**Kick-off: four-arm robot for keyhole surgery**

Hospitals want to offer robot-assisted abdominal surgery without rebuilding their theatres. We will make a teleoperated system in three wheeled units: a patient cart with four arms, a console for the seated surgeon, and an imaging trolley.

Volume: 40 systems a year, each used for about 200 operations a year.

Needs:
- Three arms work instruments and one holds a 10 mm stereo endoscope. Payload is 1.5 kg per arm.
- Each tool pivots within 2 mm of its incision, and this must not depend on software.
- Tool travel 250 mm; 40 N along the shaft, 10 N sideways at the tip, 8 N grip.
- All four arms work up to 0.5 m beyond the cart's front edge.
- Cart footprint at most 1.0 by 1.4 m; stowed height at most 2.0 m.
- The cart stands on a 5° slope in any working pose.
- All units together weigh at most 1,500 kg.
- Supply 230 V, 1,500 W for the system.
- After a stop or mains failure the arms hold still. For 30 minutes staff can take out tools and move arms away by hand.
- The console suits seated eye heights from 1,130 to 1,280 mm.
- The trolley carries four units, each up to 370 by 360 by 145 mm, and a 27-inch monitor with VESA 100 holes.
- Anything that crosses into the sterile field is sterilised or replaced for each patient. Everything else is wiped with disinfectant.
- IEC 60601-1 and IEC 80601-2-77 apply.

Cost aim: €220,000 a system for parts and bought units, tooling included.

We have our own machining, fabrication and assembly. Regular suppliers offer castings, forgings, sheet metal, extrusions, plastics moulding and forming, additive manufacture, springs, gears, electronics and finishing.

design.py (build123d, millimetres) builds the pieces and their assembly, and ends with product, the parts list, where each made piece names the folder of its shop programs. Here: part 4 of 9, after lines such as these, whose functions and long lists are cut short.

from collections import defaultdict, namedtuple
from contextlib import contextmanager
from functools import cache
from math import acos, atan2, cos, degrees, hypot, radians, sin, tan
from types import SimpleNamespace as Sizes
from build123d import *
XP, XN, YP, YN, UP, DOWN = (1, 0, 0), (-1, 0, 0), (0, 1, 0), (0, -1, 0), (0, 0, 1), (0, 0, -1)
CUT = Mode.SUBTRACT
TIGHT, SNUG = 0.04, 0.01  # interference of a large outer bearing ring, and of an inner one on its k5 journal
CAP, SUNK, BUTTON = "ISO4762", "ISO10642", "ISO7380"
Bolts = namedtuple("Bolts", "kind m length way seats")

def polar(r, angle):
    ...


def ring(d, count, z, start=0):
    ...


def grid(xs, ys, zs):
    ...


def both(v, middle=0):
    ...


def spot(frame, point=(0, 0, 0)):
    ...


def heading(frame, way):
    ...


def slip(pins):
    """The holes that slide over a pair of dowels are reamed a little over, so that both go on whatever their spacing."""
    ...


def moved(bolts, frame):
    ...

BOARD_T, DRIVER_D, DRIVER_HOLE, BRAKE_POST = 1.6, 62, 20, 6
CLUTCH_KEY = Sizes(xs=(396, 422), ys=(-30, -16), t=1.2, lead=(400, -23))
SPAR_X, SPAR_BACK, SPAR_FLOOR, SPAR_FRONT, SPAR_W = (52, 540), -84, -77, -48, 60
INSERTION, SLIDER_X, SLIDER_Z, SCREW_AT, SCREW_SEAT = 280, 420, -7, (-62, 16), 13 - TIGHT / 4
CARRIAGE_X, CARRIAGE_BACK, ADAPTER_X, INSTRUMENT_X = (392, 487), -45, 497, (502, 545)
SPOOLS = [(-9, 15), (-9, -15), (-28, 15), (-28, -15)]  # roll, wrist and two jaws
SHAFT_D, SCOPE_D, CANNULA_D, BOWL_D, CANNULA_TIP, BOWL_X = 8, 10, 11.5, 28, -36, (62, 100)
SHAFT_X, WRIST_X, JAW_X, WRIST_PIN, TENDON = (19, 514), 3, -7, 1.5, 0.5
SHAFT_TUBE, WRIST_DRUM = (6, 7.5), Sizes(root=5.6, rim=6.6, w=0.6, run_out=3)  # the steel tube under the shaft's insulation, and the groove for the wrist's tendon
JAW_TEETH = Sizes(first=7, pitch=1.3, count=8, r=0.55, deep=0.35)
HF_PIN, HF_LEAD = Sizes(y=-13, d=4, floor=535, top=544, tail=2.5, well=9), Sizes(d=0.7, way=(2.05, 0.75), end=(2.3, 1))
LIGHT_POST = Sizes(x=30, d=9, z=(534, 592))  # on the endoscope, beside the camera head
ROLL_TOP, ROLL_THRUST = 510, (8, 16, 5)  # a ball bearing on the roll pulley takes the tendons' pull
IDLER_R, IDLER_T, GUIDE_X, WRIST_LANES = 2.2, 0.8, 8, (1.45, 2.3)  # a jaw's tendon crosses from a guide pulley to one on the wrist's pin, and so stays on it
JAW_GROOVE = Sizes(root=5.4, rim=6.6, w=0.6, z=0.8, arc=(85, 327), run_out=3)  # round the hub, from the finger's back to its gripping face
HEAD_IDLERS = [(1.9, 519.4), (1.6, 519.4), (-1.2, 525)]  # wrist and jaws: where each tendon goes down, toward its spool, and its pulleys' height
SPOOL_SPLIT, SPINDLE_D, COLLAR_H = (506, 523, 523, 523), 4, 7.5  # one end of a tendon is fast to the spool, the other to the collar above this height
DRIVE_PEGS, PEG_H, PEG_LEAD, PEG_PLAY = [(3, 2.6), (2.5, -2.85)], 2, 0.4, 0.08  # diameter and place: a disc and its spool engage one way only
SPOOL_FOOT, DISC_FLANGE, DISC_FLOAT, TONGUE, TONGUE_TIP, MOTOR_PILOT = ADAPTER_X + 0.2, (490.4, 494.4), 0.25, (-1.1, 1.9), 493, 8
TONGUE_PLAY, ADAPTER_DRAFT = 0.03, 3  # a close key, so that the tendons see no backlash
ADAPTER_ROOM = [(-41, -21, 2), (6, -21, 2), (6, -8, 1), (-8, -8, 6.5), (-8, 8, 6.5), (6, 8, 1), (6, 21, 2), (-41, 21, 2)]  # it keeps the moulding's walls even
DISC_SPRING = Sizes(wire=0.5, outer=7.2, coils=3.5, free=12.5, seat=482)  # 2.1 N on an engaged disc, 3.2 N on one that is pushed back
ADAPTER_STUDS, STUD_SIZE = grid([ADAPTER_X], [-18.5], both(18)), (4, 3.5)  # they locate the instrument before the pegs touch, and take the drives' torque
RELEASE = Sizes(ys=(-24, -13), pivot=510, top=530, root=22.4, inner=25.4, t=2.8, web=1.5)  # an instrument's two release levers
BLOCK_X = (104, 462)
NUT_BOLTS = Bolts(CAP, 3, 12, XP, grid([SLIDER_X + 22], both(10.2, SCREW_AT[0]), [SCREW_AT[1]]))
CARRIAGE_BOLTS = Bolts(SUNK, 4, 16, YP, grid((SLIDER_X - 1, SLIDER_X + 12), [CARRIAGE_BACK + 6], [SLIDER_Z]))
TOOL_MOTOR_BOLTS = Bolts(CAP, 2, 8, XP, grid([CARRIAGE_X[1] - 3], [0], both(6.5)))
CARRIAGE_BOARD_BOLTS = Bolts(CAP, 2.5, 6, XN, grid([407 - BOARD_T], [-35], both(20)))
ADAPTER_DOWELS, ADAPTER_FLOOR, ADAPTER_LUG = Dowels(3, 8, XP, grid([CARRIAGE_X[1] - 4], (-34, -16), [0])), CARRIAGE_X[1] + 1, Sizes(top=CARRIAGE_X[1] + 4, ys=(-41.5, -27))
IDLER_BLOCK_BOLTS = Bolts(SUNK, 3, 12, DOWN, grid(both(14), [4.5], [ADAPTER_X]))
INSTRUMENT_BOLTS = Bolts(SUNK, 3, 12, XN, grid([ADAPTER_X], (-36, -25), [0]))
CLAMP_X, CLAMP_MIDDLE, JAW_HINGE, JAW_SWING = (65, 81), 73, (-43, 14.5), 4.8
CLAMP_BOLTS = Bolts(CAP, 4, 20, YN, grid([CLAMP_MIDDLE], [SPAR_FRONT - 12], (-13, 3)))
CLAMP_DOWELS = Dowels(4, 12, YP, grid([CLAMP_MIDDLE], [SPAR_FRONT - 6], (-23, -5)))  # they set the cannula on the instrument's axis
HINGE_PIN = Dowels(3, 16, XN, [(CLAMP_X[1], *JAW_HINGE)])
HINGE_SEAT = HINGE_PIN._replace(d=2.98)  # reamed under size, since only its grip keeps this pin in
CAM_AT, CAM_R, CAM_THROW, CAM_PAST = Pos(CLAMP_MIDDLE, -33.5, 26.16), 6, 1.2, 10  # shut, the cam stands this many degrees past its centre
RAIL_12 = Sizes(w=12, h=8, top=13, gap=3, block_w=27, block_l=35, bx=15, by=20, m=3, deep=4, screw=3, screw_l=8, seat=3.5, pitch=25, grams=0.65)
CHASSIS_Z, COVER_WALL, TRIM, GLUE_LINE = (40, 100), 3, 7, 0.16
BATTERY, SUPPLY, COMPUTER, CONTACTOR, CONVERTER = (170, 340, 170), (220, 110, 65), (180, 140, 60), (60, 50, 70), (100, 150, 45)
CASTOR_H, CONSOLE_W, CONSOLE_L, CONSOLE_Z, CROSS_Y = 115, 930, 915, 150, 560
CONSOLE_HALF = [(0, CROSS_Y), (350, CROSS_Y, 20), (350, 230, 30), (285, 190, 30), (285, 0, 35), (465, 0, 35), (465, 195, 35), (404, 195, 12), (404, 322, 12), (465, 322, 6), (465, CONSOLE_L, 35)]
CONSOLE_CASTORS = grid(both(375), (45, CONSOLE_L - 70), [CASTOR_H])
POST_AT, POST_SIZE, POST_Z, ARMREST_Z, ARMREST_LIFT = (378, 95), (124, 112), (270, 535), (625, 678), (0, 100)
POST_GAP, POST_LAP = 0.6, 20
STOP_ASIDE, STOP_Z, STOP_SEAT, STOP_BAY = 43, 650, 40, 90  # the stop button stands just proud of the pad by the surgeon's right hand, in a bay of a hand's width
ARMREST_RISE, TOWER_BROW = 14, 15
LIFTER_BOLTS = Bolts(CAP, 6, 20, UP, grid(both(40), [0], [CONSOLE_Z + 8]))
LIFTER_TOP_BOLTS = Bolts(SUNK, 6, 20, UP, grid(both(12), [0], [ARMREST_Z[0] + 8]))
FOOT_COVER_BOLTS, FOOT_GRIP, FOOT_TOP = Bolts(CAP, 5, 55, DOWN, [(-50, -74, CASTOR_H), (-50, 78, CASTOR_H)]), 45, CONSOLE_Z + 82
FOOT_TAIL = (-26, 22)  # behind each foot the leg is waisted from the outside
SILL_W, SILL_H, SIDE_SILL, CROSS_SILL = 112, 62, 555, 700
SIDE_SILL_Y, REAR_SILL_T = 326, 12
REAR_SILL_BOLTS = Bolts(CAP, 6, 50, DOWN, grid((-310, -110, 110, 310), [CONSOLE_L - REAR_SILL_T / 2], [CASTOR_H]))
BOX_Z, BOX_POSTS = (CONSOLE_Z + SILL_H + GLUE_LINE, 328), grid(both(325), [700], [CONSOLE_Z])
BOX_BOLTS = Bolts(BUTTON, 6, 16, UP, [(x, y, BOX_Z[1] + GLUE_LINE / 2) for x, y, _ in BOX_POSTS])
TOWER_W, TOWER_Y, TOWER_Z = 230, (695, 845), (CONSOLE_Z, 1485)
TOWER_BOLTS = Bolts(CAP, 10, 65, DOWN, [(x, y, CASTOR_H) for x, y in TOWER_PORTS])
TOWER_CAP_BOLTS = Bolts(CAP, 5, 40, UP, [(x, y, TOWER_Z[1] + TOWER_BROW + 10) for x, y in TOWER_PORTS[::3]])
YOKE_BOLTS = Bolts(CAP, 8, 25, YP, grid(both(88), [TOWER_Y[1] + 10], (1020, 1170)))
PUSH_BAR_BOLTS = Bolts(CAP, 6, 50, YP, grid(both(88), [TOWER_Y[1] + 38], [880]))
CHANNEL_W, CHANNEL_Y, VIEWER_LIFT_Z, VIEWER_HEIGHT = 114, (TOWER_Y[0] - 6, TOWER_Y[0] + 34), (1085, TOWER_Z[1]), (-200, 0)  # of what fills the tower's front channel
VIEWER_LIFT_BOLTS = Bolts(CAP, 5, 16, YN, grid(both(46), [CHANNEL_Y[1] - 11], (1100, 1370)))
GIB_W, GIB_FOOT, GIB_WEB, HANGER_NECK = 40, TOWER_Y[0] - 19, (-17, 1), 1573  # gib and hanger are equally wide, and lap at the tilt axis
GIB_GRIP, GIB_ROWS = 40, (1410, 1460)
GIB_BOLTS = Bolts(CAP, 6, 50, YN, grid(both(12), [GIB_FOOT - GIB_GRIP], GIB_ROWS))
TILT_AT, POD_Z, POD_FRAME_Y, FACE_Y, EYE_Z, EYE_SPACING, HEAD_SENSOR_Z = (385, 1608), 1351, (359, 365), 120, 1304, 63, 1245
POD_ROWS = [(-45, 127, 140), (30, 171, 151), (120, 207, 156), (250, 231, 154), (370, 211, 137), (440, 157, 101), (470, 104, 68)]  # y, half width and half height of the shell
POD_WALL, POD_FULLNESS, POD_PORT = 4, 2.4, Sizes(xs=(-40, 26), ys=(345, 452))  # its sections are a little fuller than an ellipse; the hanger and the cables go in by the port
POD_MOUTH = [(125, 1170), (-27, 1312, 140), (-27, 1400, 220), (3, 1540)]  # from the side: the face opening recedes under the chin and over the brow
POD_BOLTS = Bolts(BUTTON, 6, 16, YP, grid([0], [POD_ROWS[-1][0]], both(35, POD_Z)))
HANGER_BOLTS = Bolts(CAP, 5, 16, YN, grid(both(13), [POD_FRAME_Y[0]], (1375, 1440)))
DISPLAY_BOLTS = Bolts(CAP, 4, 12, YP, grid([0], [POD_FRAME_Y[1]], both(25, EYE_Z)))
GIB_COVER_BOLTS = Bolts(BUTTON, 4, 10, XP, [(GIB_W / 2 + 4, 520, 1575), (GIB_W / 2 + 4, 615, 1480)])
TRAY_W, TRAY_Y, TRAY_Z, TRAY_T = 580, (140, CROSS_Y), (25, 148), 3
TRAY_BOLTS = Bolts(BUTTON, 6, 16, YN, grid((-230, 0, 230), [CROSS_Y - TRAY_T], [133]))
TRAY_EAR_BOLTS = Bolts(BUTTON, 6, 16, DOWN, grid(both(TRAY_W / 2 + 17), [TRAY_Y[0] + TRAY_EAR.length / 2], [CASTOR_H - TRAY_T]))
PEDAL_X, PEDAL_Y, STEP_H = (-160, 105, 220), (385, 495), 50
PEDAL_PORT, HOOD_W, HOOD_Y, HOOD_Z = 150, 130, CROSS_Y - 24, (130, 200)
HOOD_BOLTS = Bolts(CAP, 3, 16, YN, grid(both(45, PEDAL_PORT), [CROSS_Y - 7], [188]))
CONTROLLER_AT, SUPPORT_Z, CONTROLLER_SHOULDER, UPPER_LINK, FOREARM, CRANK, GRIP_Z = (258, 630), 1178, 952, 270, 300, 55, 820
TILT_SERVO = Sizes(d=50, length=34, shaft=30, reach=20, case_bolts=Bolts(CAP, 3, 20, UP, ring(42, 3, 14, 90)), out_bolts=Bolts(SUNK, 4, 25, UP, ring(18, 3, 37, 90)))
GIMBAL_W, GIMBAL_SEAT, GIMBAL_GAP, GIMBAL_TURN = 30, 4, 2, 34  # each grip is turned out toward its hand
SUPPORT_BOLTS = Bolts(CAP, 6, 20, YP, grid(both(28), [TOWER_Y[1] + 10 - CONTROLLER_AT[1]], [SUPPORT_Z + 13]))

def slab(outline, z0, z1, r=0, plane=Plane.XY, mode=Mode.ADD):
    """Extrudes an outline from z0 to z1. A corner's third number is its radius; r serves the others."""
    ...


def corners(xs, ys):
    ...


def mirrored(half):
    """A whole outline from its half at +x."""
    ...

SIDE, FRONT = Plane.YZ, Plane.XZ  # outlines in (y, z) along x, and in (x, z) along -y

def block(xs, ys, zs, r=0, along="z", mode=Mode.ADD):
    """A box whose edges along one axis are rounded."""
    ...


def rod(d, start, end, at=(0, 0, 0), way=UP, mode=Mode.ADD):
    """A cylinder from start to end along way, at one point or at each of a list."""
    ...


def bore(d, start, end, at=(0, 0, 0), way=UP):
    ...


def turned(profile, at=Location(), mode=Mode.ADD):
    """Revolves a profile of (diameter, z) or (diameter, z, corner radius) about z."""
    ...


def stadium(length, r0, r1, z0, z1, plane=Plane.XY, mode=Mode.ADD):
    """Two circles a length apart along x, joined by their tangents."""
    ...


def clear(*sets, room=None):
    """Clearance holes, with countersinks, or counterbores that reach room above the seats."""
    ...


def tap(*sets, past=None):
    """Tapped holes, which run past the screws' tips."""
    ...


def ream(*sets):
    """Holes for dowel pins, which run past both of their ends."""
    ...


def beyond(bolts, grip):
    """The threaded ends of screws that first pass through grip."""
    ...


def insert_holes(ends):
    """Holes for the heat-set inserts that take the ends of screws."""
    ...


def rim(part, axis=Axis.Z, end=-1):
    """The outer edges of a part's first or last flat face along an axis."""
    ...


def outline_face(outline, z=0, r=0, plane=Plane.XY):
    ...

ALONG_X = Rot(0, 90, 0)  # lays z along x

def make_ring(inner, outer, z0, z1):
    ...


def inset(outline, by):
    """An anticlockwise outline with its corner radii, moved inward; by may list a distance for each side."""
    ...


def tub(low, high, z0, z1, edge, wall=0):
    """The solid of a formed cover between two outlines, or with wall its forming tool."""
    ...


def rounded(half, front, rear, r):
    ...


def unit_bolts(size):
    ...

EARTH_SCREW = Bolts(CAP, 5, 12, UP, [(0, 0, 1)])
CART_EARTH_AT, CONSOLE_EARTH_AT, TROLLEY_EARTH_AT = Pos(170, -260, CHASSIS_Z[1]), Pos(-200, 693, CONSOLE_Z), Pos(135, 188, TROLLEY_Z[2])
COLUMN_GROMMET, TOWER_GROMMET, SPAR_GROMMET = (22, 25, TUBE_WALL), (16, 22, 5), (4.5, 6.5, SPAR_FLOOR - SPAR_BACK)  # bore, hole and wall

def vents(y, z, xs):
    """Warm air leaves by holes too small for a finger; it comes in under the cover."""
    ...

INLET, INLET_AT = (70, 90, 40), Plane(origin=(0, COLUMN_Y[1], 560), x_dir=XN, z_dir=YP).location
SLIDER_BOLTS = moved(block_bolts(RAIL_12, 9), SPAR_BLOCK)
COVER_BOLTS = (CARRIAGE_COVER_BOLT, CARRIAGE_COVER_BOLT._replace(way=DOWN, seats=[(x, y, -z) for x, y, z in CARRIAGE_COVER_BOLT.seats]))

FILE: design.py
def make_insertion_screw():
    x0, x1 = BLOCK_X
    with BuildPart() as screw:
        turned([(0, x0 + 1), (6 + SNUG / 2, x0 + 1), (6 + SNUG / 2, x0 + 8), (8, x0 + 8), (8, x1 - 10), (5, x1 - 10), (5, x1 - 1), (0, x1 - 1)], Pos(0, *SCREW_AT) * ALONG_X)
    return screw.part


def make_insertion_nut():
    y, z = SCREW_AT
    with BuildPart() as nut:
        block((SLIDER_X + 18, SLIDER_X + 22), both(13.4, y), both(8.5, z), 4, "x")
        rod(13.96, SLIDER_X + 6, SLIDER_X + 18, (0, y, z), XP)
        bore(8.06, SLIDER_X, SLIDER_X + 22, (0, y, z), XP)
        clear(NUT_BOLTS)
    return nut.part


def make_slider():
    y, z = SCREW_AT
    seat = SPAR_FLOOR + RAIL_12.top
    with BuildPart() as slider:
        slab([(seat, SLIDER_Z - 13.5), (seat + 9, SLIDER_Z - 13.5), (seat + 9, SLIDER_Z - 5.5), (CARRIAGE_BACK, SLIDER_Z - 5.5), (CARRIAGE_BACK, SLIDER_Z + 5.5), (seat + 9, SLIDER_Z + 5.5), (seat + 9, z - 9),
              (y + 13.4, z - 9), (y + 13.4, z + 9), (y - 13.4, z + 9), (y - 13.4, z - 9), (seat, z - 9)], *both(18, SLIDER_X), plane=SIDE)
        bore(14, *both(18, SLIDER_X), (0, y, z), XP)
        bore(4.5, seat + 3, CARRIAGE_BACK, (SLIDER_X - 18, 0, SLIDER_Z), YP)  # way of the flat cable
        clear(SLIDER_BOLTS)
        tap(NUT_BOLTS, CARRIAGE_BOLTS)
    return slider.part


def make_carriage_frame():
    top, half = CARRIAGE_X[1], SPAR_W / 2 - 2.5
    with BuildPart() as frame:
        slab([(407, CARRIAGE_BACK), (top, CARRIAGE_BACK), (top, 3), (top - 8, 3), (top - 8, CARRIAGE_BACK + 6), (412, CARRIAGE_BACK + 6), (412, -31), (407, -31)], *both(half))
        block((top - 8, top), (-8.3, 20), both(8.3), 8, "x", CUT)
        for y, z in SPOOLS:
            bore(MOTOR_PILOT, top - 8, top, (0, y, z), XP)
            block((top - 3, top), (y - 10, 10), both(MOTOR_PILOT / 2 + 1.3, z), 5.2, "x", CUT)  # the screws' heads lie in a trough
            clear(moved(TOOL_MOTOR_BOLTS, Pos(0, y, z) * Rot(90, 0, 0)))
        clear(CARRIAGE_BOLTS)
        tap(CARRIAGE_BOARD_BOLTS, *COVER_BOLTS)
        ream(ADAPTER_DOWELS)
    return frame.part


def make_carriage_cover():
    (x0, x1), half = CARRIAGE_X, SPAR_W / 2
    with BuildPart() as cover:
        slab([(CARRIAGE_BACK - 1, -half), (7, -half, 6), (7, half, 6), (CARRIAGE_BACK - 1, half)], x0, x1, plane=SIDE)
        slab([(-50, 2.5 - half), (4.5, 2.5 - half, 1.2), (4.5, half - 2.5, 1.2), (-50, half - 2.5)], x0 + 2, x1, plane=SIDE, mode=CUT)
        slab([(-6.8, -6.8, 6.7), (6, -6.8), (6, 6.8), (-6.8, 6.8, 6.7)], x0, x1, plane=SIDE)
        block((x0, x1), (-5.6, 20), both(5.6), 5.5, "x", CUT)
        clear(*COVER_BOLTS)
        block(CLUTCH_KEY.xs, CLUTCH_KEY.ys, (half - CLUTCH_KEY.t, half), 2, mode=CUT)
        bore(3, half - 3, half, (*CLUTCH_KEY.lead, 0))
        (y0, y1), catch = ADAPTER_LUG.ys, ADAPTER_LUG.top + 0.1
        for side in (-1, 1):  # latches of the sterile adapter, each with a tab to lift it by
            for y in (y0 - 1, y1):
                block((x1 - 22, x1), (y, y + 1), both(3, side * half), mode=CUT)
            latch = [(x1, -2.5), (catch, -2.5), (catch, -3.3), (catch + 1, -3.3), (catch + 3.5, -2), (catch + 3.5, 2), (catch + 1.5, 2), (catch + 1.5, 0), (x1, 0)]
            slab([(x, side * (half + z)) for x, z in latch], -y1, -y0, plane=FRONT)
    return cover.part


def make_clutch_key():
    with BuildPart() as key:  # while it is held, the arm's drives follow the hand
        slab(inset([(*p, 2) for p in corners(CLUTCH_KEY.xs, CLUTCH_KEY.ys)], 0.25), SPAR_W / 2 - CLUTCH_KEY.t, SPAR_W / 2)
    return key.part


CARRIAGE_BOARD = Sizes(xs=(-26, 26), ys=(-8, 26), holes=[(-20, 0, 0), (20, 0, 0)], hole=2.7)


def make_plain_board(size):
    with BuildPart() as board:
        block(size.xs, size.ys, (0, BOARD_T))
        bore(size.hole, 0, BOARD_T, size.holes)
    return board.part


def make_tool_motor():
    face, pilot = CARRIAGE_X[1] - 8, MOTOR_PILOT - 0.02
    with BuildPart() as motor:
        turned([(0, face - 52), (16, face - 52), (16, face), (pilot, face), (pilot, face + 1.7), (pilot - 0.6, face + 2), (6.1, face + 2), (6.1, face - 10), (0, face - 10)], ALONG_X)
        tap(TOOL_MOTOR_BOLTS, past=1)
    return motor.part


def make_tool_motor_shaft():
    face, seat = CARRIAGE_X[1] - 8, DISC_SPRING.seat
    with BuildPart() as shaft:
        rod(6, face - 9.9, TONGUE_TIP, way=XP)
        rod(DISC_SPRING.outer + 0.4, seat - 0.8, seat, way=XP)
        rod(DISC_SPRING.outer - 2 * DISC_SPRING.wire, seat, seat + 1, way=XP)  # the spring's end coil grips here
        for ys in ((-3, TONGUE[0]), (TONGUE[1], 3)):
            block((ADAPTER_FLOOR, TONGUE_TIP), ys, both(3), mode=CUT)
        chamfer(rim(shaft, Axis.X), 0.3)
    return shaft.part


def make_disc_spring():
    return make_ring(DISC_SPRING.outer - 2 * DISC_SPRING.wire, DISC_SPRING.outer, 0, DISC_FLANGE[0] - DISC_SPRING.seat)


ADAPTER_OUTLINE = [(-43, -24, 4), (8, -24, 4), (8, -6, 1), (-6, -6, 5), (-6, 6, 5), (8, 6, 1), (8, 24, 4), (-43, 24, 4)]  # in y and z; the shaft lies in its notch


def drafted(outline, x0, x1, draft, mode=Mode.ADD):
    """A tapered prism along the spar."""
    loft([outline_face(outline, x0, plane=SIDE), outline_face(inset(outline, (x1 - x0) * tan(radians(draft))), x1, plane=SIDE)], ruled=True, mode=mode)


def adapter_solid():
    lug = ADAPTER_LUG
    with BuildPart() as solid:
        drafted(ADAPTER_OUTLINE, ADAPTER_FLOOR, ADAPTER_X, ADAPTER_DRAFT)
        drafted([(*p, 1) for p in corners((lug.ys[0] + 1, lug.ys[1] - 1), both(SPAR_W / 2 - 2.5))], ADAPTER_FLOOR, lug.top, 1)  # the carriage's latches hook over these lugs
        for place in ADAPTER_STUDS:
            peg(*STUD_SIZE, Pos(*place) * ALONG_X, 0.04)
    return solid.part


def peg(hole, height, at, taper=0):
    """A peg with a lead-in, for a hole or slot of this size."""
    d = hole - PEG_PLAY - 2 * taper
    turned([(0, 0), (d, 0), (d - 2 * taper, height - PEG_LEAD), (d - 2 * PEG_LEAD, height), (0, height)], at)


def make_sterile_adapter():
    # It clips on by hand for each patient, with its four discs shut in, which a finger turns onto their tongues. The drape that is sealed to its rim is left out
    roof, catch = ADAPTER_X - 2, CARRIAGE_X[1] + 5
    sockets, bosses = [Pos(0, y, z) * ALONG_X for y, z in SPOOLS], [Pos(0, y, z) * ALONG_X for _, y, z in ADAPTER_DOWELS.seats]
    with BuildPart() as plate:
        add(adapter_solid())
        drafted(ADAPTER_ROOM, ADAPTER_FLOOR, roof, 1, CUT)
        for at in sockets:
            turned([(0, ADAPTER_FLOOR), (15.3, ADAPTER_FLOOR), (15.5, roof), (0, roof)], at)
            turned([(0, ADAPTER_FLOOR), (12.7, ADAPTER_FLOOR), (12.5, roof), (10, roof), (10, ADAPTER_X), (0, ADAPTER_X)], at, CUT)
        for at in bosses:
            turned([(0, ADAPTER_FLOOR), (6.2, ADAPTER_FLOOR), (6.4, roof), (0, roof)], at)
            turned([(0, ADAPTER_FLOOR), (ADAPTER_DOWELS.d + 0.3, ADAPTER_FLOOR), (ADAPTER_DOWELS.d + 0.1, roof), (0, roof)], at, CUT)
        for side in (-1, 1):  # catches of the instrument's latches
            drafted([(*p, 1) for p in corners((-26, -11), both(3, side * 25.6))], ADAPTER_FLOOR, catch, 1, CUT)
    return plate.part


def adapter_floor_solid():
    with BuildPart() as solid:
        slab(ADAPTER_OUTLINE, CARRIAGE_X[1], ADAPTER_FLOOR, plane=SIDE)
    return solid.part


def make_adapter_floor():
    with BuildPart() as floor:
        add(adapter_floor_solid())
        bore(8, CARRIAGE_X[1], ADAPTER_FLOOR, [(0, y, z) for y, z in SPOOLS], XP)
        bore(ADAPTER_DOWELS.d + 0.2, 0, ADAPTER_DOWELS.length, ADAPTER_DOWELS.seats, XP)
    return floor.part


def make_adapter_disc_blank(top=SPOOL_FOOT + PEG_H):
    z0, z1 = DISC_FLANGE
    with BuildPart() as blank:
        turned([(0, z0), (12, z0), (12, z1), (9.4, z1), (9.4, top), (0, top)])
    return blank.part


def make_adapter_disc():
    # An instrument latches with its spools at any angle: they push the discs back on their springs, and the motors turn until the pegs drop in.
    with BuildPart() as disc:  # its plastic insulates the instrument from the motor
        add(make_adapter_disc_blank(SPOOL_FOOT))
        for d, x in DRIVE_PEGS:
            peg(d, PEG_H, Pos(x, 0, SPOOL_FOOT))
        block((-TONGUE[1] - TONGUE_PLAY / 2, TONGUE_PLAY / 2 - TONGUE[0]), both(4), (DISC_FLANGE[0], TONGUE_TIP + PEG_H + 0.3), 1.05, mode=CUT)
    return disc.part


def make_cannula_clamp():
    with BuildPart() as clamp:  # open to the front: the arm is brought up to a cannula that is already in the patient
        slab([(SPAR_FRONT, -28), (SPAR_FRONT + 10, -28, 3), (SPAR_FRONT + 10, -19, 3), (9, -19, 2), (9, -16), (4, -BOWL_D / 2), (0, -BOWL_D / 2), (0, 6), (-13, 6), (-15, 9), (SPAR_FRONT, 9)], *CLAMP_X, plane=SIDE)
        bore(BOWL_D, *CLAMP_X, way=XP)
        block(both(3.4, CLAMP_MIDDLE), (SPAR_FRONT, JAW_HINGE[0] + 4.3), (5, 19), 2, "x")
        tap(CLAMP_BOLTS)
        bore(5, -34, 0, spot(CAM_AT))
        ream(HINGE_SEAT, slip(CLAMP_DOWELS))
    return clamp.part


def make_cannula_jaw():
    y = JAW_HINGE[0]
    with BuildPart() as jaw:  # the cam's 1 mm lets its nose rise 4.4, clear of the cannula
        slab([(y - 4.4, 10, 2), (9.5, 10), (13, 14), (8, 19, 4), (y - 4.4, 19, 2)], *CLAMP_X, plane=SIDE)
        bore(BOWL_D, *CLAMP_X, way=XP)
        block(both(3.5, CLAMP_MIDDLE), (y - 10, y + 5), (9, 20), mode=CUT)
        bore(6.6, -20, 0, spot(CAM_AT))
        bore(HINGE_PIN.d + 0.1, 0, HINGE_PIN.length, HINGE_PIN.seats, XN)
    return jaw.part


def make_cam_stud():
    with BuildPart() as stud:  # the cam's axis is x; its thread sets the grip
        rod(5, -29, -4)
        slab([(-3.5, -4.5), (3.5, -4.5), (3.5, 3.5, 2), (-3, 3.5), (-3, 11), (-5.5, 11), (-5.5, 0)], -2.6, 2.6, plane=SIDE)
        rod(4, -7, 7, way=XP)
    return stud.part


def make_cam_lever():
    rest = 19 - CAM_AT.position.Z
    with BuildPart() as lever:  # shut, it lies on the jaw
        rod(2 * CAM_R, -7, 7, (0, *polar(CAM_THROW, -90 - CAM_PAST)), XP)
        slab([(0, 3), (14, 3, 10), (36, 0), (44, 1, 1), (44, -2, 1), (34, -3.5), (33, rest), (29, rest), (27, -3.5), (0, -3.5)], -7, 7, plane=SIDE)
        block(both(2.65), (-8, 7.5), both(8), mode=CUT)
        bore(4.04, -7, 7, way=XP)
    return lever.part


def make_cannula_sleeve():
    x0, x1 = CLAMP_X
    with BuildPart() as band:  # its collars set the remote centre's depth, and it insulates the cannula from the arm
        turned([(22.05, x0 - 4), (32, x0 - 4), (32, x0 - 0.1), (BOWL_D, x0 - 0.1), (BOWL_D, x1 + 0.1), (32, x1 + 0.1), (32, x1 + 4.5), (22.05, x1 + 4.5)])
    return band.part


def make_cannula_bowl():
    x0, x1 = BOWL_X
    with BuildPart() as bowl:
        turned([(CANNULA_D + 0.05, x0 - 6), (16, x0 - 6), (22, x0 - 2), (22, CLAMP_X[1] + 4.5), (32, CLAMP_X[1] + 4.5), (32, x1), (22, x1), (22, x1 - 9), (16, x1 - 15), (CANNULA_D + 0.05, x0 + 6)])
    return bowl.part


def make_cannula_tube(shaft):
    return make_ring(shaft + 0.5, CANNULA_D, CANNULA_TIP, BOWL_X[0] + 6)


def make_cannula_seal(shaft):
    top, lip = BOWL_X[1], 0.9 * shaft
    with BuildPart() as cap:  # its lip is stretched over the shaft; the gas comes in by the stopcock
        turned([(17, top - 6), (21.6, top - 6), (23.6, top - 4.5), (23.6, top), (36, top), (36, top + 9, 2), (lip, top + 9), (lip, top + 7.5), (17, top + 7.5)])
        rod(7, 16, 42, (0, 0, top + 4.5), XP)
        rod(9, -6, 14, (31, 0, top + 4.5), YP)
        bore(3, 0, 42, (0, 0, top + 4.5), XP)
    return cap.part


# ---- Instruments
def make_instrument_base(shaft):
    with BuildPart() as base:
        block((ADAPTER_X, INSTRUMENT_X[0]), (-43, 11), both(23.2), 4, "x")
        bore(shaft + 0.1, ADAPTER_X, INSTRUMENT_X[0], way=XP)
        bore(10, ADAPTER_X, INSTRUMENT_X[0], [(0, y, z) for y, z in SPOOLS], XP)
        bore(STUD_SIZE[0], 0, INSTRUMENT_X[0] - ADAPTER_X, ADAPTER_STUDS, XP)
        clear(INSTRUMENT_BOLTS)
        if shaft == SHAFT_D:
            clear(moved(IDLER_BLOCK_BOLTS, ALONG_X))
    return base.part


def release_lever(side, roof):
    """A rocker on a springy web, in a recess of the cover: thumb and finger squeeze the two pads, and the barbs swing out from under the adapter."""
    size, x0, catch = RELEASE, INSTRUMENT_X[0], CARRIAGE_X[1] + 4.9
    (y0, y1), inner, outer, stop = size.ys, size.inner, size.inner + size.t, size.pivot + 10
    across = lambda *zs: sorted(side * z for z in zs)
    block((x0, roof - 2), (y0 - 2.2, y1 + 2.2), across(size.root - 1.2, 23.5))
    block((x0, size.top + 1), (y0 - 1, y1 + 1), across(size.root, outer), mode=CUT)
    block(both(size.web / 2, size.pivot), size.ys, across(size.root, inner))
    barb = [(x0 - 1, 24.1), (catch, 24.1), (catch, 23.2), (catch - 1, 23.2), (catch - 3, 24.4), (catch - 3, 26.2)]
    pad = [(x0, outer), (stop - 2, outer), (stop, outer + 1), (size.top, outer + 1, 1), (size.top, inner)]
    heel = [(stop, inner), (stop, size.root + 0.7), (stop - 2, size.root + 0.7), (stop - 2, inner), (x0 + 1, inner)]
    slab([(x, side * z, *r) for x, z, *r in barb + pad + heel], -y1, -y0, plane=FRONT)


def make_instrument_cover(shaft):
    x0, x1 = INSTRUMENT_X if shaft == SHAFT_D else (INSTRUMENT_X[0], 524)
    with BuildPart() as cover:
        block((x0, x1), (-44, 12), both(26.2), 6, "x")
        fillet(rim(cover, Axis.X), 4)
        block((x0, x1 - 2.5), (-41.5, 9.8), both(23), 3.5, "x", CUT)
        for (y, z), split_at in zip(SPOOLS, SPOOL_SPLIT if shaft == SHAFT_D else SPOOL_SPLIT[:1]):  # the spools' upper bearings
            rod(9, split_at + COLLAR_H + 0.3, x1 - 2, (0, y, z), XP)
            bore(SPINDLE_D + 0.2, split_at, split_at + COLLAR_H + 5.5, (0, y, z), XP)
        if shaft == SHAFT_D:  # the flush port takes a Luer taper
            rod(8, x1 - 11, x1 - 2, way=XP)
            turned([(0, x1 - 11), (1.5, x1 - 11), (1.5, x1 - 8), (3.8, x1 - 8), (4.3, x1), (0, x1)], ALONG_X, CUT)
            rod(HF_PIN.well + 3, HF_PIN.floor - 2.5, x1 - 2, (0, HF_PIN.y, 0), XP)
            bore(HF_PIN.well, HF_PIN.floor, x1, (0, HF_PIN.y, 0), XP)
            bore(HF_PIN.tail + 0.1, HF_PIN.floor - 3, x1, (0, HF_PIN.y, 0), XP)
        else:
            rod(shaft + 5, ROLL_TOP + 0.3, x1 - 2, way=XP)
            bore(shaft + 0.5, x0, x1, way=XP)
        rod(8, x0, x1 - 2, [(0, y, z) for _, y, z in INSTRUMENT_BOLTS.seats], XP)
        insert_holes(beyond(INSTRUMENT_BOLTS, x0 - ADAPTER_X))
        for side in (-1, 1):
            release_lever(side, x1)
    return cover.part


def make_hf_pin():
    size = HF_PIN
    with BuildPart() as pin:
        turned([(0, size.floor - 5.5), (size.tail, size.floor - 5.5), (size.tail, size.floor), (6, size.floor), (6, size.floor + 1), (size.d, size.floor + 1), (size.d, size.top, 1.5), (0, size.top)])
    return pin.part


def make_spool_blank(split_at):
    foot, top, spindle = SPOOL_FOOT, split_at + COLLAR_H + 5, SPINDLE_D - 0.03
    with BuildPart() as blank:
        turned([(0, foot), (9.92, foot), (9.92, 502.1), (12, 502.1), (12, 503.5), (8, 503.5), (8, split_at), (spindle, split_at), (spindle, top - 0.4), (spindle - 0.8, top), (0, top)])
    return blank.part


def make_spool(split_at):
    with BuildPart() as spool:
        add(make_spool_blank(split_at))
        for d, x in DRIVE_PEGS:
            stadium(2 * DISC_FLOAT, d / 2, d / 2, 0, PEG_H + 0.3, Plane(origin=(x - DISC_FLOAT, 0, SPOOL_FOOT)), CUT)
        bore(1.2, -5, 5, (0, 0, split_at - 1.5), YP)  # one end of the tendon is crimped behind this hole
    return spool.part


def make_tension_collar():
    with BuildPart() as collar:  # it takes the tendon's other end, is turned until the loop is taut, and is locked by its set screw
        turned([(SPINDLE_D, 0), (8, 0), (8, 2.5), (12, 2.5), (12, COLLAR_H), (SPINDLE_D, COLLAR_H)])
        bore(3, 0, 6, (0, 0, 5), XP)
        bore(1, 2.5, COLLAR_H, (-4.8, 0, 0))
    return collar.part


def make_roll_pulley(shaft):
    top = ROLL_TOP
    with BuildPart() as pulley:
        turned([(shaft + 0.05, 502.1), (16, 502.1), (16, 504), (14, 504), (14, 508), (18.4, 508), (18.4, top), (shaft + 0.05, top)])
        bore(1, 508, top, (0, -7.8, 0))  # takes the roll tendon's crimp
    return pulley.part


def head_idlers_at():
    """For wrist and jaws: the middle of a pair of pulleys, with x toward the spool and z along the pin."""
    outs = [Vector(-z, y, 0).normalized() for y, z in SPOOLS[1:]]
    return [Plane(origin=out * (drop + IDLER_R) + Vector(0, 0, height), x_dir=out, z_dir=out.cross(Vector(UP)) * side).location for out, (drop, height), side in zip(outs, HEAD_IDLERS, (-1, -1, 1))]


def make_idler_block():
    z0, z1 = ROLL_TOP + ROLL_THRUST[2], HEAD_IDLERS[-1][1] + 2.5
    with BuildPart() as bridge:  # it stands over the roll pulley, and seats its thrust bearing
        rod(19, z0 - 1.5, z1)
        rod(8, INSTRUMENT_X[0], z0 + 3, [(x, y, 0) for x, y, _ in IDLER_BLOCK_BOLTS.seats])
        block(both(14), (1, 8), (z0 - 1.5, z0 + 3))
        bore(ROLL_THRUST[1] + 0.1, z0 - 1.5, z0)
        bore(6, z0, z0 + 7.3)
        bore(3, z0, z1, (1.4, 1.5, 0))  # way of the flush tube and the electrosurgical lead
        for at in head_idlers_at():
            slab(corners((-3, 12), both(3.2)), -1, 1, plane=Plane(at), mode=CUT)
            slab(corners((0, 12), both(3.6)), -1, 1, plane=Plane(at), mode=CUT)
            slab([(1.2, -1), (12, -4.2), (12, 4.2), (1.2, 1)], 1.4, 3.6, plane=Plane(at.position, heading(at, XP), UP), mode=CUT)  # the two runs spread toward their spool
            bore(WRIST_PIN + 0.2, -2.5, 10, spot(at), heading(at, UP))
        insert_holes(beyond(IDLER_BLOCK_BOLTS, INSTRUMENT_X[0] - ADAPTER_X))
    return bridge.part


def make_idler():
    root, half = 2 * IDLER_R - TENDON, IDLER_T / 2
    with BuildPart() as pulley:
        turned([(WRIST_PIN + 0.06, -half), (root + 0.9, -half), (root + 0.9, 0.1 - half), (root, -0.2), (root, 0.2), (root + 0.9, half - 0.1), (root + 0.9, half), (WRIST_PIN + 0.06, half)])
    return pulley.part


def tendon_lane(side, jaw):
    """Where one run of a tendon lies in the shaft."""
    return (side * (WRIST_LANES[side == jaw] - 0.85), -side) if jaw else (0, 1.7 * side)


def make_shaft_seal():
    z = SHAFT_X[0] + 6
    with BuildPart() as plug:  # it hugs the six runs of the three tendons, and keeps gas and fluid out of the shaft
        rod(6.3, z, z + 6)
        bore(TENDON, z, z + 6, [(*tendon_lane(side, jaw), 0) for side in (-1, 1) for jaw in (-1, 0, 1)])
        bore(HF_LEAD.d, z, z + 6, (*HF_LEAD.end, 0))
    return plug.part


def make_clevis_blank():
    with BuildPart() as blank:
        turned([(4.2, WRIST_X - 2.5), (SHAFT_D, WRIST_X - 2.5), (SHAFT_D, SHAFT_X[0]), (5.95, SHAFT_X[0]), (5.95, SHAFT_X[0] + 6), (4.2, SHAFT_X[0] + 6)])
    return blank.part


def make_clevis():
    with BuildPart() as clevis:
        add(make_clevis_blank())
        block(both(WRIST_LANES[1] + IDLER_T / 2 + 0.05), both(5), (0, SHAFT_X[0] - 3), mode=CUT)
        bore(WRIST_PIN, -5, 5, grid([0], [0], (WRIST_X, GUIDE_X)), XP)
    return clevis.part


def make_wrist_link():
    low, top = JAW_X + 3.5, WRIST_X - 4
    with BuildPart() as wrist:
        slab([(-2.8, JAW_X - 2), (2.8, JAW_X - 2), (2.8, WRIST_X + 2.8, 2.79), (-2.8, WRIST_X + 2.8, 2.79)], -1, 1, plane=SIDE)
        for way in (XP, XN):  # the wrist's tendon runs in the groove between these two flanges
            rod(WRIST_DRUM.rim, WRIST_DRUM.w / 2, 1, (0, 0, WRIST_X), way)
        block(both(2), both(2.8), (JAW_X - 2, JAW_X + 3))
        block(both(1.7), both(2.8), (JAW_X + 3, top))
        block(both(3), both(1.6), (JAW_X - 3, low), mode=CUT)
        for turn in (0, 180):  # on each side a horn and a cheek, both polished, lead two tendons into the planes of the jaws' grooves
            face = Plane(Rot(0, 0, turn) * SIDE.location)
            slab([(-0.55, low), (0.2, low), (0.2, top - 0.3), (-0.55, low + 1.1, 3)], 1.7, 3.2, plane=face)
            slab([(1.25, low), (2.3, low), (2.3, top), (1.7, top), (1.25, low + 1.1, 5)], 1.7, 3.2, plane=face)
        bore(WRIST_PIN + 0.1, -3, 3, (0, 0, WRIST_X), XP)
        bore(1, -3, 3, (0, 0, WRIST_X - 3), YP)  # the wrist's own tendon is crimped in here
        bore(WRIST_PIN, -3, 3, (0, 0, JAW_X), YP)
    return wrist.part


def make_jaw():
    size, (start, end) = JAW_GROOVE, JAW_GROOVE.arc
    with BuildPart() as jaw:  # its pivot is the origin; the finger grips on y = 0
        rod(size.rim, 0.03, 1.55)
        with BuildSketch(Plane.XY.offset(size.z)) as groove:
            with BuildLine(mode=Mode.PRIVATE) as arc:
                CenterArc((0, 0), size.root / 2 + size.run_out, start, end - start)
            SlotArc(arc.edge(), 2 * size.run_out)
        extrude(groove.sketch, amount=size.w / 2, both=True, mode=CUT)
        slab(corners((size.root / 2, size.rim), (-size.rim, 0)), *both(size.w / 2, size.z), plane=Plane(Rot(0, 0, start)), mode=CUT)
        slab([(0, 0.02), (17, 0.02), (17, 1.1, 0.5), (0, 2.6)], 0.03, 1.55)
        slab([(4, 0.02), (17, 0.02), (17, 1.1, 0.5), (4, 2.6 - 1.5 * 4 / 17)], -1.55, 0.03)
        teeth = JAW_TEETH
        bore(2 * teeth.r, -2, 2, [(teeth.first + k * teeth.pitch, teeth.deep - teeth.r, 0) for k in range(teeth.count)])  # the gripping face is serrated
        bore(WRIST_PIN + 0.1, 0, 2)
        bore(0.55, -2, 3, (3.1, 0, size.z), YP)  # its tendon is crimped in here
    return jaw.part


def make_endoscope():
    post, (foot, top) = LIGHT_POST, LIGHT_POST.z
    with BuildPart() as scope:
        turned([(0, -30), (SCOPE_D, -30), (SCOPE_D, 525), (26, 525, 3), (26, 548, 3), (20, 552), (20, 558), (32, 562), (32, 566), (0, 566)])  # its eyecup is 32 across (DIN 58105)
        bore(3.4, -30, -29.5, [(-2.2, 0, 0), (2.2, 0, 0)])
        slab([(10, foot - 5), (post.x + 6, foot - 2, 6), (post.x + 6, foot + 12), (10, foot + 12)], -6, 6, plane=FRONT)
        turned([(0, foot), (post.d, foot), (post.d, top - 24), (12, top - 24), (12, top - 12), (post.d, top - 10), (7, top), (0, top)], Pos(post.x, 0, 0))  # the light guide screws onto this post
    return scope.part


def make_camera_head():
    with BuildPart() as head:
        turned([(0, 566), (32, 566), (32, 558), (42, 558, 2), (42, 570, 2), (36, 572), (36, 578), (0, 578)])  # coupler and focus ring
        block(both(17), both(19), (578, 608), 11)
        fillet(rim(head), 6)
        turned([(0, 608), (14, 608), (9, 618), (0, 618)])
        rod(8, 18, 21, grid([0], [0], (586, 597)), YP)  # two keys
    return head.part


# ================================================================ Surgeon console
POSTS_AT = [Pos(side * POST_AT[0], POST_AT[1], 0) for side in (-1, 1)]
SILLS_AT = [(SIDE_SILL, Pos(side * (CONSOLE_W - SILL_W - 2) / 2, SIDE_SILL_Y, CONSOLE_Z) * Rot(0, 0, 90)) for side in (-1, 1)] + [(CROSS_SILL, Pos(-CROSS_SILL / 2, CROSS_Y + SILL_W / 2 + 1, CONSOLE_Z))]
CONSOLE_UNITS = [("Power supply", SUPPLY, Pos(-232, 785, CONSOLE_Z)), ("Computer", COMPUTER, Pos(212, 770, CONSOLE_Z))]
TOWER_BACK = Plane(origin=(0, TOWER_Y[1], 0), x_dir=XN, z_dir=YP).location
CONSOLE_INLET_AT, CONSOLE_STOP_AT = TOWER_BACK * Pos(0, 480, 0), POSTS_AT[1] * Pos(STOP_ASIDE, 0, STOP_Z)
CONTROLLERS_AT = [Pos(side * CONTROLLER_AT[0], CONTROLLER_AT[1], 0) for side in (-1, 1)]
TILT_SERVO_AT = Plane(origin=(GIB_WEB[0], *TILT_AT), x_dir=YP, z_dir=XP).location
DISPLAYS_AT = [Pos(side * 62, 0, 0) for side in (-1, 1)]
PEDALS_AT = [Pos(x, y, TRAY_Z[0] + TRAY_T + z) for y, z in zip(PEDAL_Y, (0, STEP_H)) for x in PEDAL_X]


def foot_bolts(place):
    return FOOT_COVER_BOLTS._replace(seats=[(x * (1 if place.position.X > 0 else -1), y, z) for x, y, z in FOOT_COVER_BOLTS.seats])

def sill_bolts(length):
    return Bolts(CAP, 5, 40, DOWN, grid((90, length - 130), [0], [CASTOR_H - CONSOLE_Z]))


def make_console_frame():
    with BuildPart() as frame:
        slab(mirrored(CONSOLE_HALF[1:]), CASTOR_H, CONSOLE_Z)
        bore(12, 0, 20, CONSOLE_CASTORS)
        bore(10, -22, 0, BOX_POSTS)
        clear(TOWER_BOLTS, REAR_SILL_BOLTS, *[moved(sill_bolts(length), at) for length, at in SILLS_AT], *[moved(foot_bolts(at), at) for at in POSTS_AT])
        tap(TRAY_BOLTS, TRAY_EAR_BOLTS, moved(EARTH_SCREW, CONSOLE_EARTH_AT), *[moved(LIFTER_BOLTS, at) for at in POSTS_AT], *[moved(unit_bolts(size), at) for _, size, at in CONSOLE_UNITS])
    return frame.part


def make_sill(length):
    with BuildPart() as sill:
        slab([(-SILL_W / 2, 0, 1), (SILL_W / 2, 0, 1), (SILL_W / 2 - 4, SILL_H, 12), (4 - SILL_W / 2, SILL_H, 12)], 0, length, plane=SIDE)
        slab([(3 - SILL_W / 2, 6, 1), (SILL_W / 2 - 3, 6, 1), (SILL_W / 2 - 7, SILL_H - 3, 9), (7 - SILL_W / 2, SILL_H - 3, 9)], 0, length, plane=SIDE, mode=CUT)
        tap(sill_bolts(length))
        if length == CROSS_SILL:
            bore(14, -SILL_W, SILL_W, (length / 2 + PEDAL_PORT, 0, 25), YP)
            tap(moved(HOOD_BOLTS, SILLS_AT[2][1].inverse()))
        else:
            bore(14, SILL_H - 4, SILL_H, (length - 60, 0, 0))
    return sill.part


def make_rear_sill():
    half, front, wall = CONSOLE_W / 2 - 1, SIDE_SILL_Y + SIDE_SILL + 0.3, CONSOLE_L - REAR_SILL_T
    with BuildPart() as sill:  # it shuts the mains compartment between frame and box, and the ends of the side sills
        slab(mirrored([(half - SILL_W, wall, 11), (half - SILL_W, front), (half, front), (half, CONSOLE_L, 33)]), CONSOLE_Z, CONSOLE_Z + SILL_H)
        tap(REAR_SILL_BOLTS)
    return sill.part


def post_outline(grow=0):
    return rounded(POST_SIZE[0] / 2 + grow, -POST_SIZE[1] / 2 - grow, POST_SIZE[1] / 2 + grow, 32 + min(grow, 4))


def foot_solid(wall):
    with BuildPart() as solid:
        add(tub(rounded(87, -95, 100, 35), rounded(85, -93, 98, 33), CONSOLE_Z, FOOT_TOP, 10, wall))
        loft([outline_face(post_outline(grow - wall), z) for grow, z in ((14, FOOT_TOP - wall), (5, FOOT_TOP + 14 - wall / 2), (0, POST_Z[0]))], ruled=True)
    return solid.part


def make_foot_cover():
    ends, (x0, x1), end, top = beyond(FOOT_COVER_BOLTS, FOOT_GRIP), FOOT_TAIL, SIDE_SILL_Y - POST_AT[1] - 0.3, CONSOLE_Z + SILL_H
    inner, outer = both(SILL_W / 2, SILLS_AT[1][1].position.X - POST_AT[0])
    outside, inside = foot_solid(0), foot_solid(COVER_WALL)
    with BuildPart() as cover:  # the right one; its tail runs back to the side sill, whose end it shuts
        add(outside)
        slab([(x0, CONSOLE_Z), (x1, CONSOLE_Z), (x1 - 4, top, 12), (x0 + 4, top, 12)], -end, -90, plane=FRONT)
        slab([(inner, CONSOLE_Z), (outer, CONSOLE_Z), (outer - 4, top, 12), (inner + 4, top, 12)], -end, COVER_WALL - end, plane=FRONT)
        add(inside, mode=CUT)
        slab([(x0 + 3, CONSOLE_Z), (x1 - 3, CONSOLE_Z), (x1 - 7, top - 3, 9), (x0 + 7, top - 3, 9)], -end, -85, plane=FRONT, mode=CUT)
        for x, y, z in ends.seats:
            block(both(7, x), sorted((y * (1 - 7 / abs(y)), 96 if y > 0 else -92.5)), (z, z + 18))
        insert_holes(ends)
    return cover.part


def make_post_sleeve(z0, z1, wall):
    with BuildPart() as post:
        slab(post_outline(), z0, z1)
        slab(post_outline(-wall), z0, z1, mode=CUT)
    return post.part


def make_post_head(stop):
    z0, z1 = POST_Z[1] + 10, ARMREST_Z[0]
    skirt = z0 - ARMREST_LIFT[1] - POST_LAP
    with BuildPart() as head:
        loft([outline_face(post_outline(grow), z) for grow, z in ((0, z0), (1, z1 - 30), (8, z1))])
        slab(post_outline(-3 - POST_GAP), skirt, z0)  # this skirt stays inside the post at every height, so that no gap opens for a finger
        slab(post_outline(-5.6), skirt, z0 + 3, mode=CUT)
        slab(post_outline(-3), z0 + 3, z1 - 3, mode=CUT)
        if stop:
            rod(STOP_SEAT, z1, STOP_Z, (STOP_ASIDE, 0, 0))
            bore(31, z1 - 3, STOP_Z - 4, (STOP_ASIDE, 0, 0))
            bore(22.3, z1, STOP_Z, (STOP_ASIDE, 0, 0))
        clear(LIFTER_TOP_BOLTS)
    return head.part


def make_lifter():
    with BuildPart() as case:
        block(both(50), both(32), (CONSOLE_Z, CONSOLE_Z + 8), 12)
        block(both(30), both(30), (CONSOLE_Z + 8, POST_Z[1] - 10), 6)
        block(both(22.05), both(22.05), (319.9, POST_Z[1]), 4, mode=CUT)
        clear(LIFTER_BOLTS)
    return case.part


def make_lifter_tube():
    with BuildPart() as tube:
        block(both(22), both(22), (320, ARMREST_Z[0] - 3), 4)
        tap(LIFTER_TOP_BOLTS, past=1)
    return tube.part


ARMREST_OUTLINE = mirrored([(470, 15, 45), (470, 175, 40), (300, 175, 40), (255, 112, 60)])


def make_armrest_plate():
    with BuildPart() as plate:
        slab(ARMREST_OUTLINE, ARMREST_Z[0], ARMREST_Z[0] + 8)
        clear(*[moved(LIFTER_TOP_BOLTS, at) for at in POSTS_AT])
        bore(STOP_SEAT + 2, ARMREST_Z[0] - STOP_Z, 0, spot(CONSOLE_STOP_AT))
    return plate.part


def make_armrest_pad():
    z0, z1 = ARMREST_Z[0] + 8, ARMREST_Z[1]
    with BuildPart() as pad:  # its ends rise under the elbows
        loft([outline_face(ARMREST_OUTLINE, z0), outline_face(inset(ARMREST_OUTLINE, 2.5), z1 + 20)], ruled=True)
        slab(mirrored([(480, z0), (480, z1 + ARMREST_RISE), (345, z1, 300)]), -200, 0, plane=FRONT, mode=Mode.INTERSECT)
        fillet([edge for edge in pad.edges() if edge.bounding_box().min.Z > z1 - 1], 14)
        bays = [([(-r, -r, r - 5), (STOP_BAY, -r), (STOP_BAY, r), (-r, r, r - 5)], z) for r, z in ((STOP_BAY / 2, 0), (STOP_BAY / 2 + 10, 50))]
        loft([outline_face(*bay, plane=Plane(CONSOLE_STOP_AT)) for bay in bays], ruled=True, mode=CUT)
        turned([(0, z0 - STOP_Z), (STOP_SEAT + 1, z0 - STOP_Z), (STOP_SEAT + 3, 0), (0, 0)], CONSOLE_STOP_AT, CUT)
    return pad.part


def console_box_solid(wall):
    outline = rounded(CONSOLE_W / 2 - 16, CROSS_Y + 14, CONSOLE_L, 40)
    return tub(outline, inset(outline, 8), *BOX_Z, 12, wall)


def make_console_box():
    with BuildPart() as box:
        add(console_box_solid(0))
        add(console_box_solid(COVER_WALL), mode=CUT)
        block(both(TOWER_W / 2 + 2), (TOWER_Y[0] - 14, TOWER_Y[1] + 2), (BOX_Z[1] - 10, BOX_Z[1]), 12, mode=CUT)
        clear(BOX_BOLTS)
        vents(CONSOLE_L, BOX_Z[1] - 40, [side * x for side in (-1, 1) for x in range(160, 341, 20)])
    return box.part


def make_tower():
    (y0, y1), half = TOWER_Y, TOWER_W / 2
    with BuildPart() as tower:
        slab(mirrored([(CHANNEL_W / 2 + 0.5, CHANNEL_Y[1], 1), (CHANNEL_W / 2 + 0.5, y0, 1), (half, y0, 18), (half, y1, 18)]), *TOWER_Z)
        slab(mirrored([(half - 5, CHANNEL_Y[1] + 5, 3), (half - 5, y1 - 36, 3), (78, y1 - 36, 10), (78, y1 - 5, 3)]), *TOWER_Z, mode=CUT)
        tap(TOWER_BOLTS, TOWER_CAP_BOLTS, YOKE_BOLTS, PUSH_BAR_BOLTS, moved(unit_bolts(INLET), CONSOLE_INLET_AT))
        tap(VIEWER_LIFT_BOLTS)
        bore(22.3, -6, 0, [spot(CONSOLE_INLET_AT), (0, y1, 1240)], YP)
        bore(16, 0, 6, (-35, CHANNEL_Y[1], 1130), YP)
        bore(TOWER_GROMMET[1], -half, half, (0, 770, 280), XP)
    return tower.part


def tee(play):
    y = CHANNEL_Y[0]
    return mirrored([(8 - play, y - 1), (8 - play, y + 4 + play), (30 - play, y + 4 + play), (30 - play, y + 24 - play)])


def make_viewer_lift():
    with BuildPart() as axis:
        block(both(CHANNEL_W / 2), CHANNEL_Y, VIEWER_LIFT_Z, 4)
        slab(tee(0), 1389 + VIEWER_HEIGHT[0], 1481, mode=CUT)
        clear(VIEWER_LIFT_BOLTS, room=40)
    return axis.part


def make_viewer_lift_table():
    with BuildPart() as table:
        block(both(50), (GIB_FOOT, CHANNEL_Y[0] - 0.5), (1390, 1480))
        slab(tee(0.04), 1390, 1480)
        tap(GIB_BOLTS, past=1)
    return table.part


def make_tower_filler():
    (y0, y1), zs = CHANNEL_Y, (BOX_Z[1] - 10, VIEWER_LIFT_Z[0] - 0.5)
    with BuildPart() as tube:
        block(both(CHANNEL_W / 2), (y0, y1), zs, 4)
        block(both(CHANNEL_W / 2 - 2), (y0 + 2, y1 - 2), zs, 2, mode=CUT)
    return tube.part


def make_tower_strip():
    with BuildPart() as strip:
        block(both(18), (TOWER_Y[0] - 2, TOWER_Y[0]), (BOX_Z[1] + 2, TOWER_Z[1]), 2, "y")
    return strip.part


def make_tower_brow():
    zs = (TOWER_Z[1], TOWER_Z[1] + TOWER_BROW)
    with BuildPart() as brow:  # it closes the arch of the two strips
        block(both(TOWER_W / 2 - 1), (TOWER_Y[0] - 10, TOWER_Y[1] - 1), zs, 18)
        block(both(80), (TOWER_Y[0] + 40, TOWER_Y[1] - 20), zs, 10, mode=CUT)
        clear(TOWER_CAP_BOLTS)
    return brow.part


def make_tower_cap():
    z = TOWER_Z[1] + TOWER_BROW
    with BuildPart() as cap:
        block(both(TOWER_W / 2), (TOWER_Y[0] - 12, TOWER_Y[1]), (z, z + 20), 18)
        fillet(rim(cap), 8)
        block(both(80), (TOWER_Y[0], TOWER_Y[1] - 10), (z, z + 16), 10, mode=CUT)
        clear(TOWER_CAP_BOLTS, room=12)
    return cap.part


def make_push_bar():
    y, z = TOWER_Y[1], PUSH_BAR_BOLTS.seats[0][2]
    with BuildPart() as bar:
        turned([(0, -188), (40, -188, 14), (40, 188, 14), (0, 188)], Pos(0, y + 42, z) * ALONG_X)
        rod(26, -38, 0, PUSH_BAR_BOLTS.seats, YP)
        clear(PUSH_BAR_BOLTS, room=30)
    return bar.part


def make_yoke():
    with BuildPart() as yoke:
        slab(mirrored([(215, 990, 20), (CONTROLLER_AT[0] + 48, 1150, 20), (CONTROLLER_AT[0] + 48, SUPPORT_Z + 30, 6)]), -TOWER_Y[1] - 10, -TOWER_Y[1], plane=FRONT)
        clear(YOKE_BOLTS, *[moved(SUPPORT_BOLTS, at) for at in CONTROLLERS_AT])
    return yoke.part


def make_servo(servo):
    with BuildPart() as case:
        turned([(0, -servo.length), (servo.d, -servo.length, servo.d / 10), (servo.d, 0), (servo.shaft + 0.1, 0), (servo.shaft + 0.1, -10), (0, -10)])
        tap(servo.case_bolts, past=1)
    return case.part


def make_servo_output(servo):
    with BuildPart() as output:
        rod(servo.shaft - (0 if servo.out_bolts else 0.02), -9.9, servo.reach)
        if servo.out_bolts:
            tap(servo.out_bolts, past=1)
        else:
            block(both(servo.shaft), (servo.flat, servo.shaft), (GIMBAL_SEAT, servo.reach), mode=CUT)
    return output.part


def servo_seat(servo, at):
    bore(servo.shaft + 1.5, 0, 10, spot(at), heading(at, UP))
    clear(moved(servo.case_bolts, at))


def make_viewer_gib():
    seat, (lower, upper) = GIB_FOOT - GIB_GRIP, GIB_ROWS
    with BuildPart() as gib:
        slab([(GIB_FOOT, 1395), (GIB_FOOT, 1478), (655, 1484, 10), (566, 1584, 30), (400, 1637, 20), (356, 1637, 26), (356, 1580, 26), (430, 1580, 30), (520, 1545, 40),
              (seat - 18, lower + 12), (seat, lower + 12, 5), (seat, 1395)], *both(GIB_W / 2), plane=SIDE)
        block(both(GIB_W), (seat - 14, seat), both(11, upper), 5, "x", mode=CUT)  # the upper screws' heads bear in this window
        for xs in ((-GIB_W, GIB_WEB[0]), (GIB_WEB[1], GIB_W)):  # the tilt motor's seat, and the hanger's lap
            block(xs, (300, TILT_AT[0] + 27), both(50, TILT_AT[1]), mode=CUT)
        bore(TILT_SERVO.shaft + 1.5, *GIB_WEB, (0, *TILT_AT), XP)
        clear(moved(TILT_SERVO.case_bolts, TILT_SERVO_AT), GIB_BOLTS, room=70)
        tap(GIB_COVER_BOLTS)
    return gib.part


def make_gib_cover():
    y = TOWER_Y[0] - 12.3
    with BuildPart() as cover:
        slab([(y, 1385), (y, 1484), (660, 1490, 10), (570, 1591, 30), (400, 1644, 20), (342, 1644, 10), (342, 1584), (440, 1575, 30), (515, 1535, 40), (635, 1385)], -57, 57, plane=SIDE)
        slab([(y + 1, 1300), (y + 1, 1480.5), (658, 1487, 10), (568, 1588, 30), (400, 1641, 20), (345, 1641, 7), (345, 1300)], -54, 54, plane=SIDE, mode=CUT)
        rod(14, -4, 51 - GIB_W / 2, GIB_COVER_BOLTS.seats, XP)
        clear(GIB_COVER_BOLTS, room=70)
    return cover.part


def make_pod_hanger():
    (y, z), heel = TILT_AT, POD_ROWS[-1][0] - POD_WALL
    with BuildPart() as hanger:  # its heel carries the shell
        slab([(y - 20, POD_Z - 50, 4), (heel, POD_Z - 50, 4), (heel, POD_Z + 50, 4), (y + 20, POD_Z + 70, 20), (y + 20, z + 20, 19), (y - 20, z + 20, 19)], *both(GIB_W / 2), plane=SIDE)
        block(both(GIB_W), (y + 2, heel - 22), both(34, POD_Z), 12, "x", CUT)
        block((-GIB_W, GIB_WEB[0] + TILT_SERVO.reach), both(30, y), (HANGER_NECK, z + 30), mode=CUT)
        clear(moved(TILT_SERVO.out_bolts, TILT_SERVO_AT))
        tap(HANGER_BOLTS, POD_BOLTS)
    return hanger.part


def make_pod_frame():
    with BuildPart() as frame:
        slab(mirrored([(110, EYE_Z - 48, 20), (110, EYE_Z + 52, 20), (28, 1455, 10)]), -POD_FRAME_Y[1], -POD_FRAME_Y[0], plane=FRONT)
        bore(20, *POD_FRAME_Y, (-40, 0, 1395), YP)
        clear(HANGER_BOLTS, *[moved(DISPLAY_BOLTS, at) for at in DISPLAYS_AT])
    return frame.part


def oval(points, y):
    """A smooth closed section across the pod, through points of (x, z)."""
    return Face(Wire([Edge.make_spline([Vector(x, y, z) for x, z in points], periodic=True)]))


@cache
def pod_solid(wall):
    full = lambda v: abs(v) ** (2 / POD_FULLNESS) * (1 if v > 0 else -1)
    rows = [Vector(*row) for row in POD_ROWS]
    sections = []
    for k, row in enumerate(rows):
        slope = rows[min(k + 1, len(rows) - 1)] - rows[max(k - 1, 0)]
        inward = {0: wall, len(rows) - 1: -wall}.get(k, 0)
        a, b = (size + rise / slope.X * inward - wall * hypot(1, rise / slope.X) for size, rise in ((row.Y, slope.Y), (row.Z, slope.Z)))
        sections.append(oval([(a * full(x), POD_Z + b * full(z)) for x, z, _ in ring(2, 16, 0, 11.25)], row.X + inward))
    with BuildPart() as solid:
        loft(sections)
        fillet(solid.faces().filter_by(Axis.Y).edges(), 12 - wall)
    return solid.part


def mouth_outline(back=0):
    """What is cut away in front of the face opening's edge, seen from the side."""
    return [(-70, POD_MOUTH[0][1]), *[(y + back, *rest) for y, *rest in POD_MOUTH], (-70, POD_MOUTH[-1][1])]


def make_pod_shell():
    outside, inside = pod_solid(0), pod_solid(POD_WALL)
    with BuildPart() as shell:  # one seamless moulding, whose openings are cut afterwards
        add(outside)
        add(inside, mode=CUT)
        slab(mouth_outline(), -300, 300, plane=SIDE, mode=CUT)
        block(POD_PORT.xs, POD_PORT.ys, (POD_Z + 60, POD_Z + 170), 10, mode=CUT)
        clear(POD_BOLTS)
    return shell.part
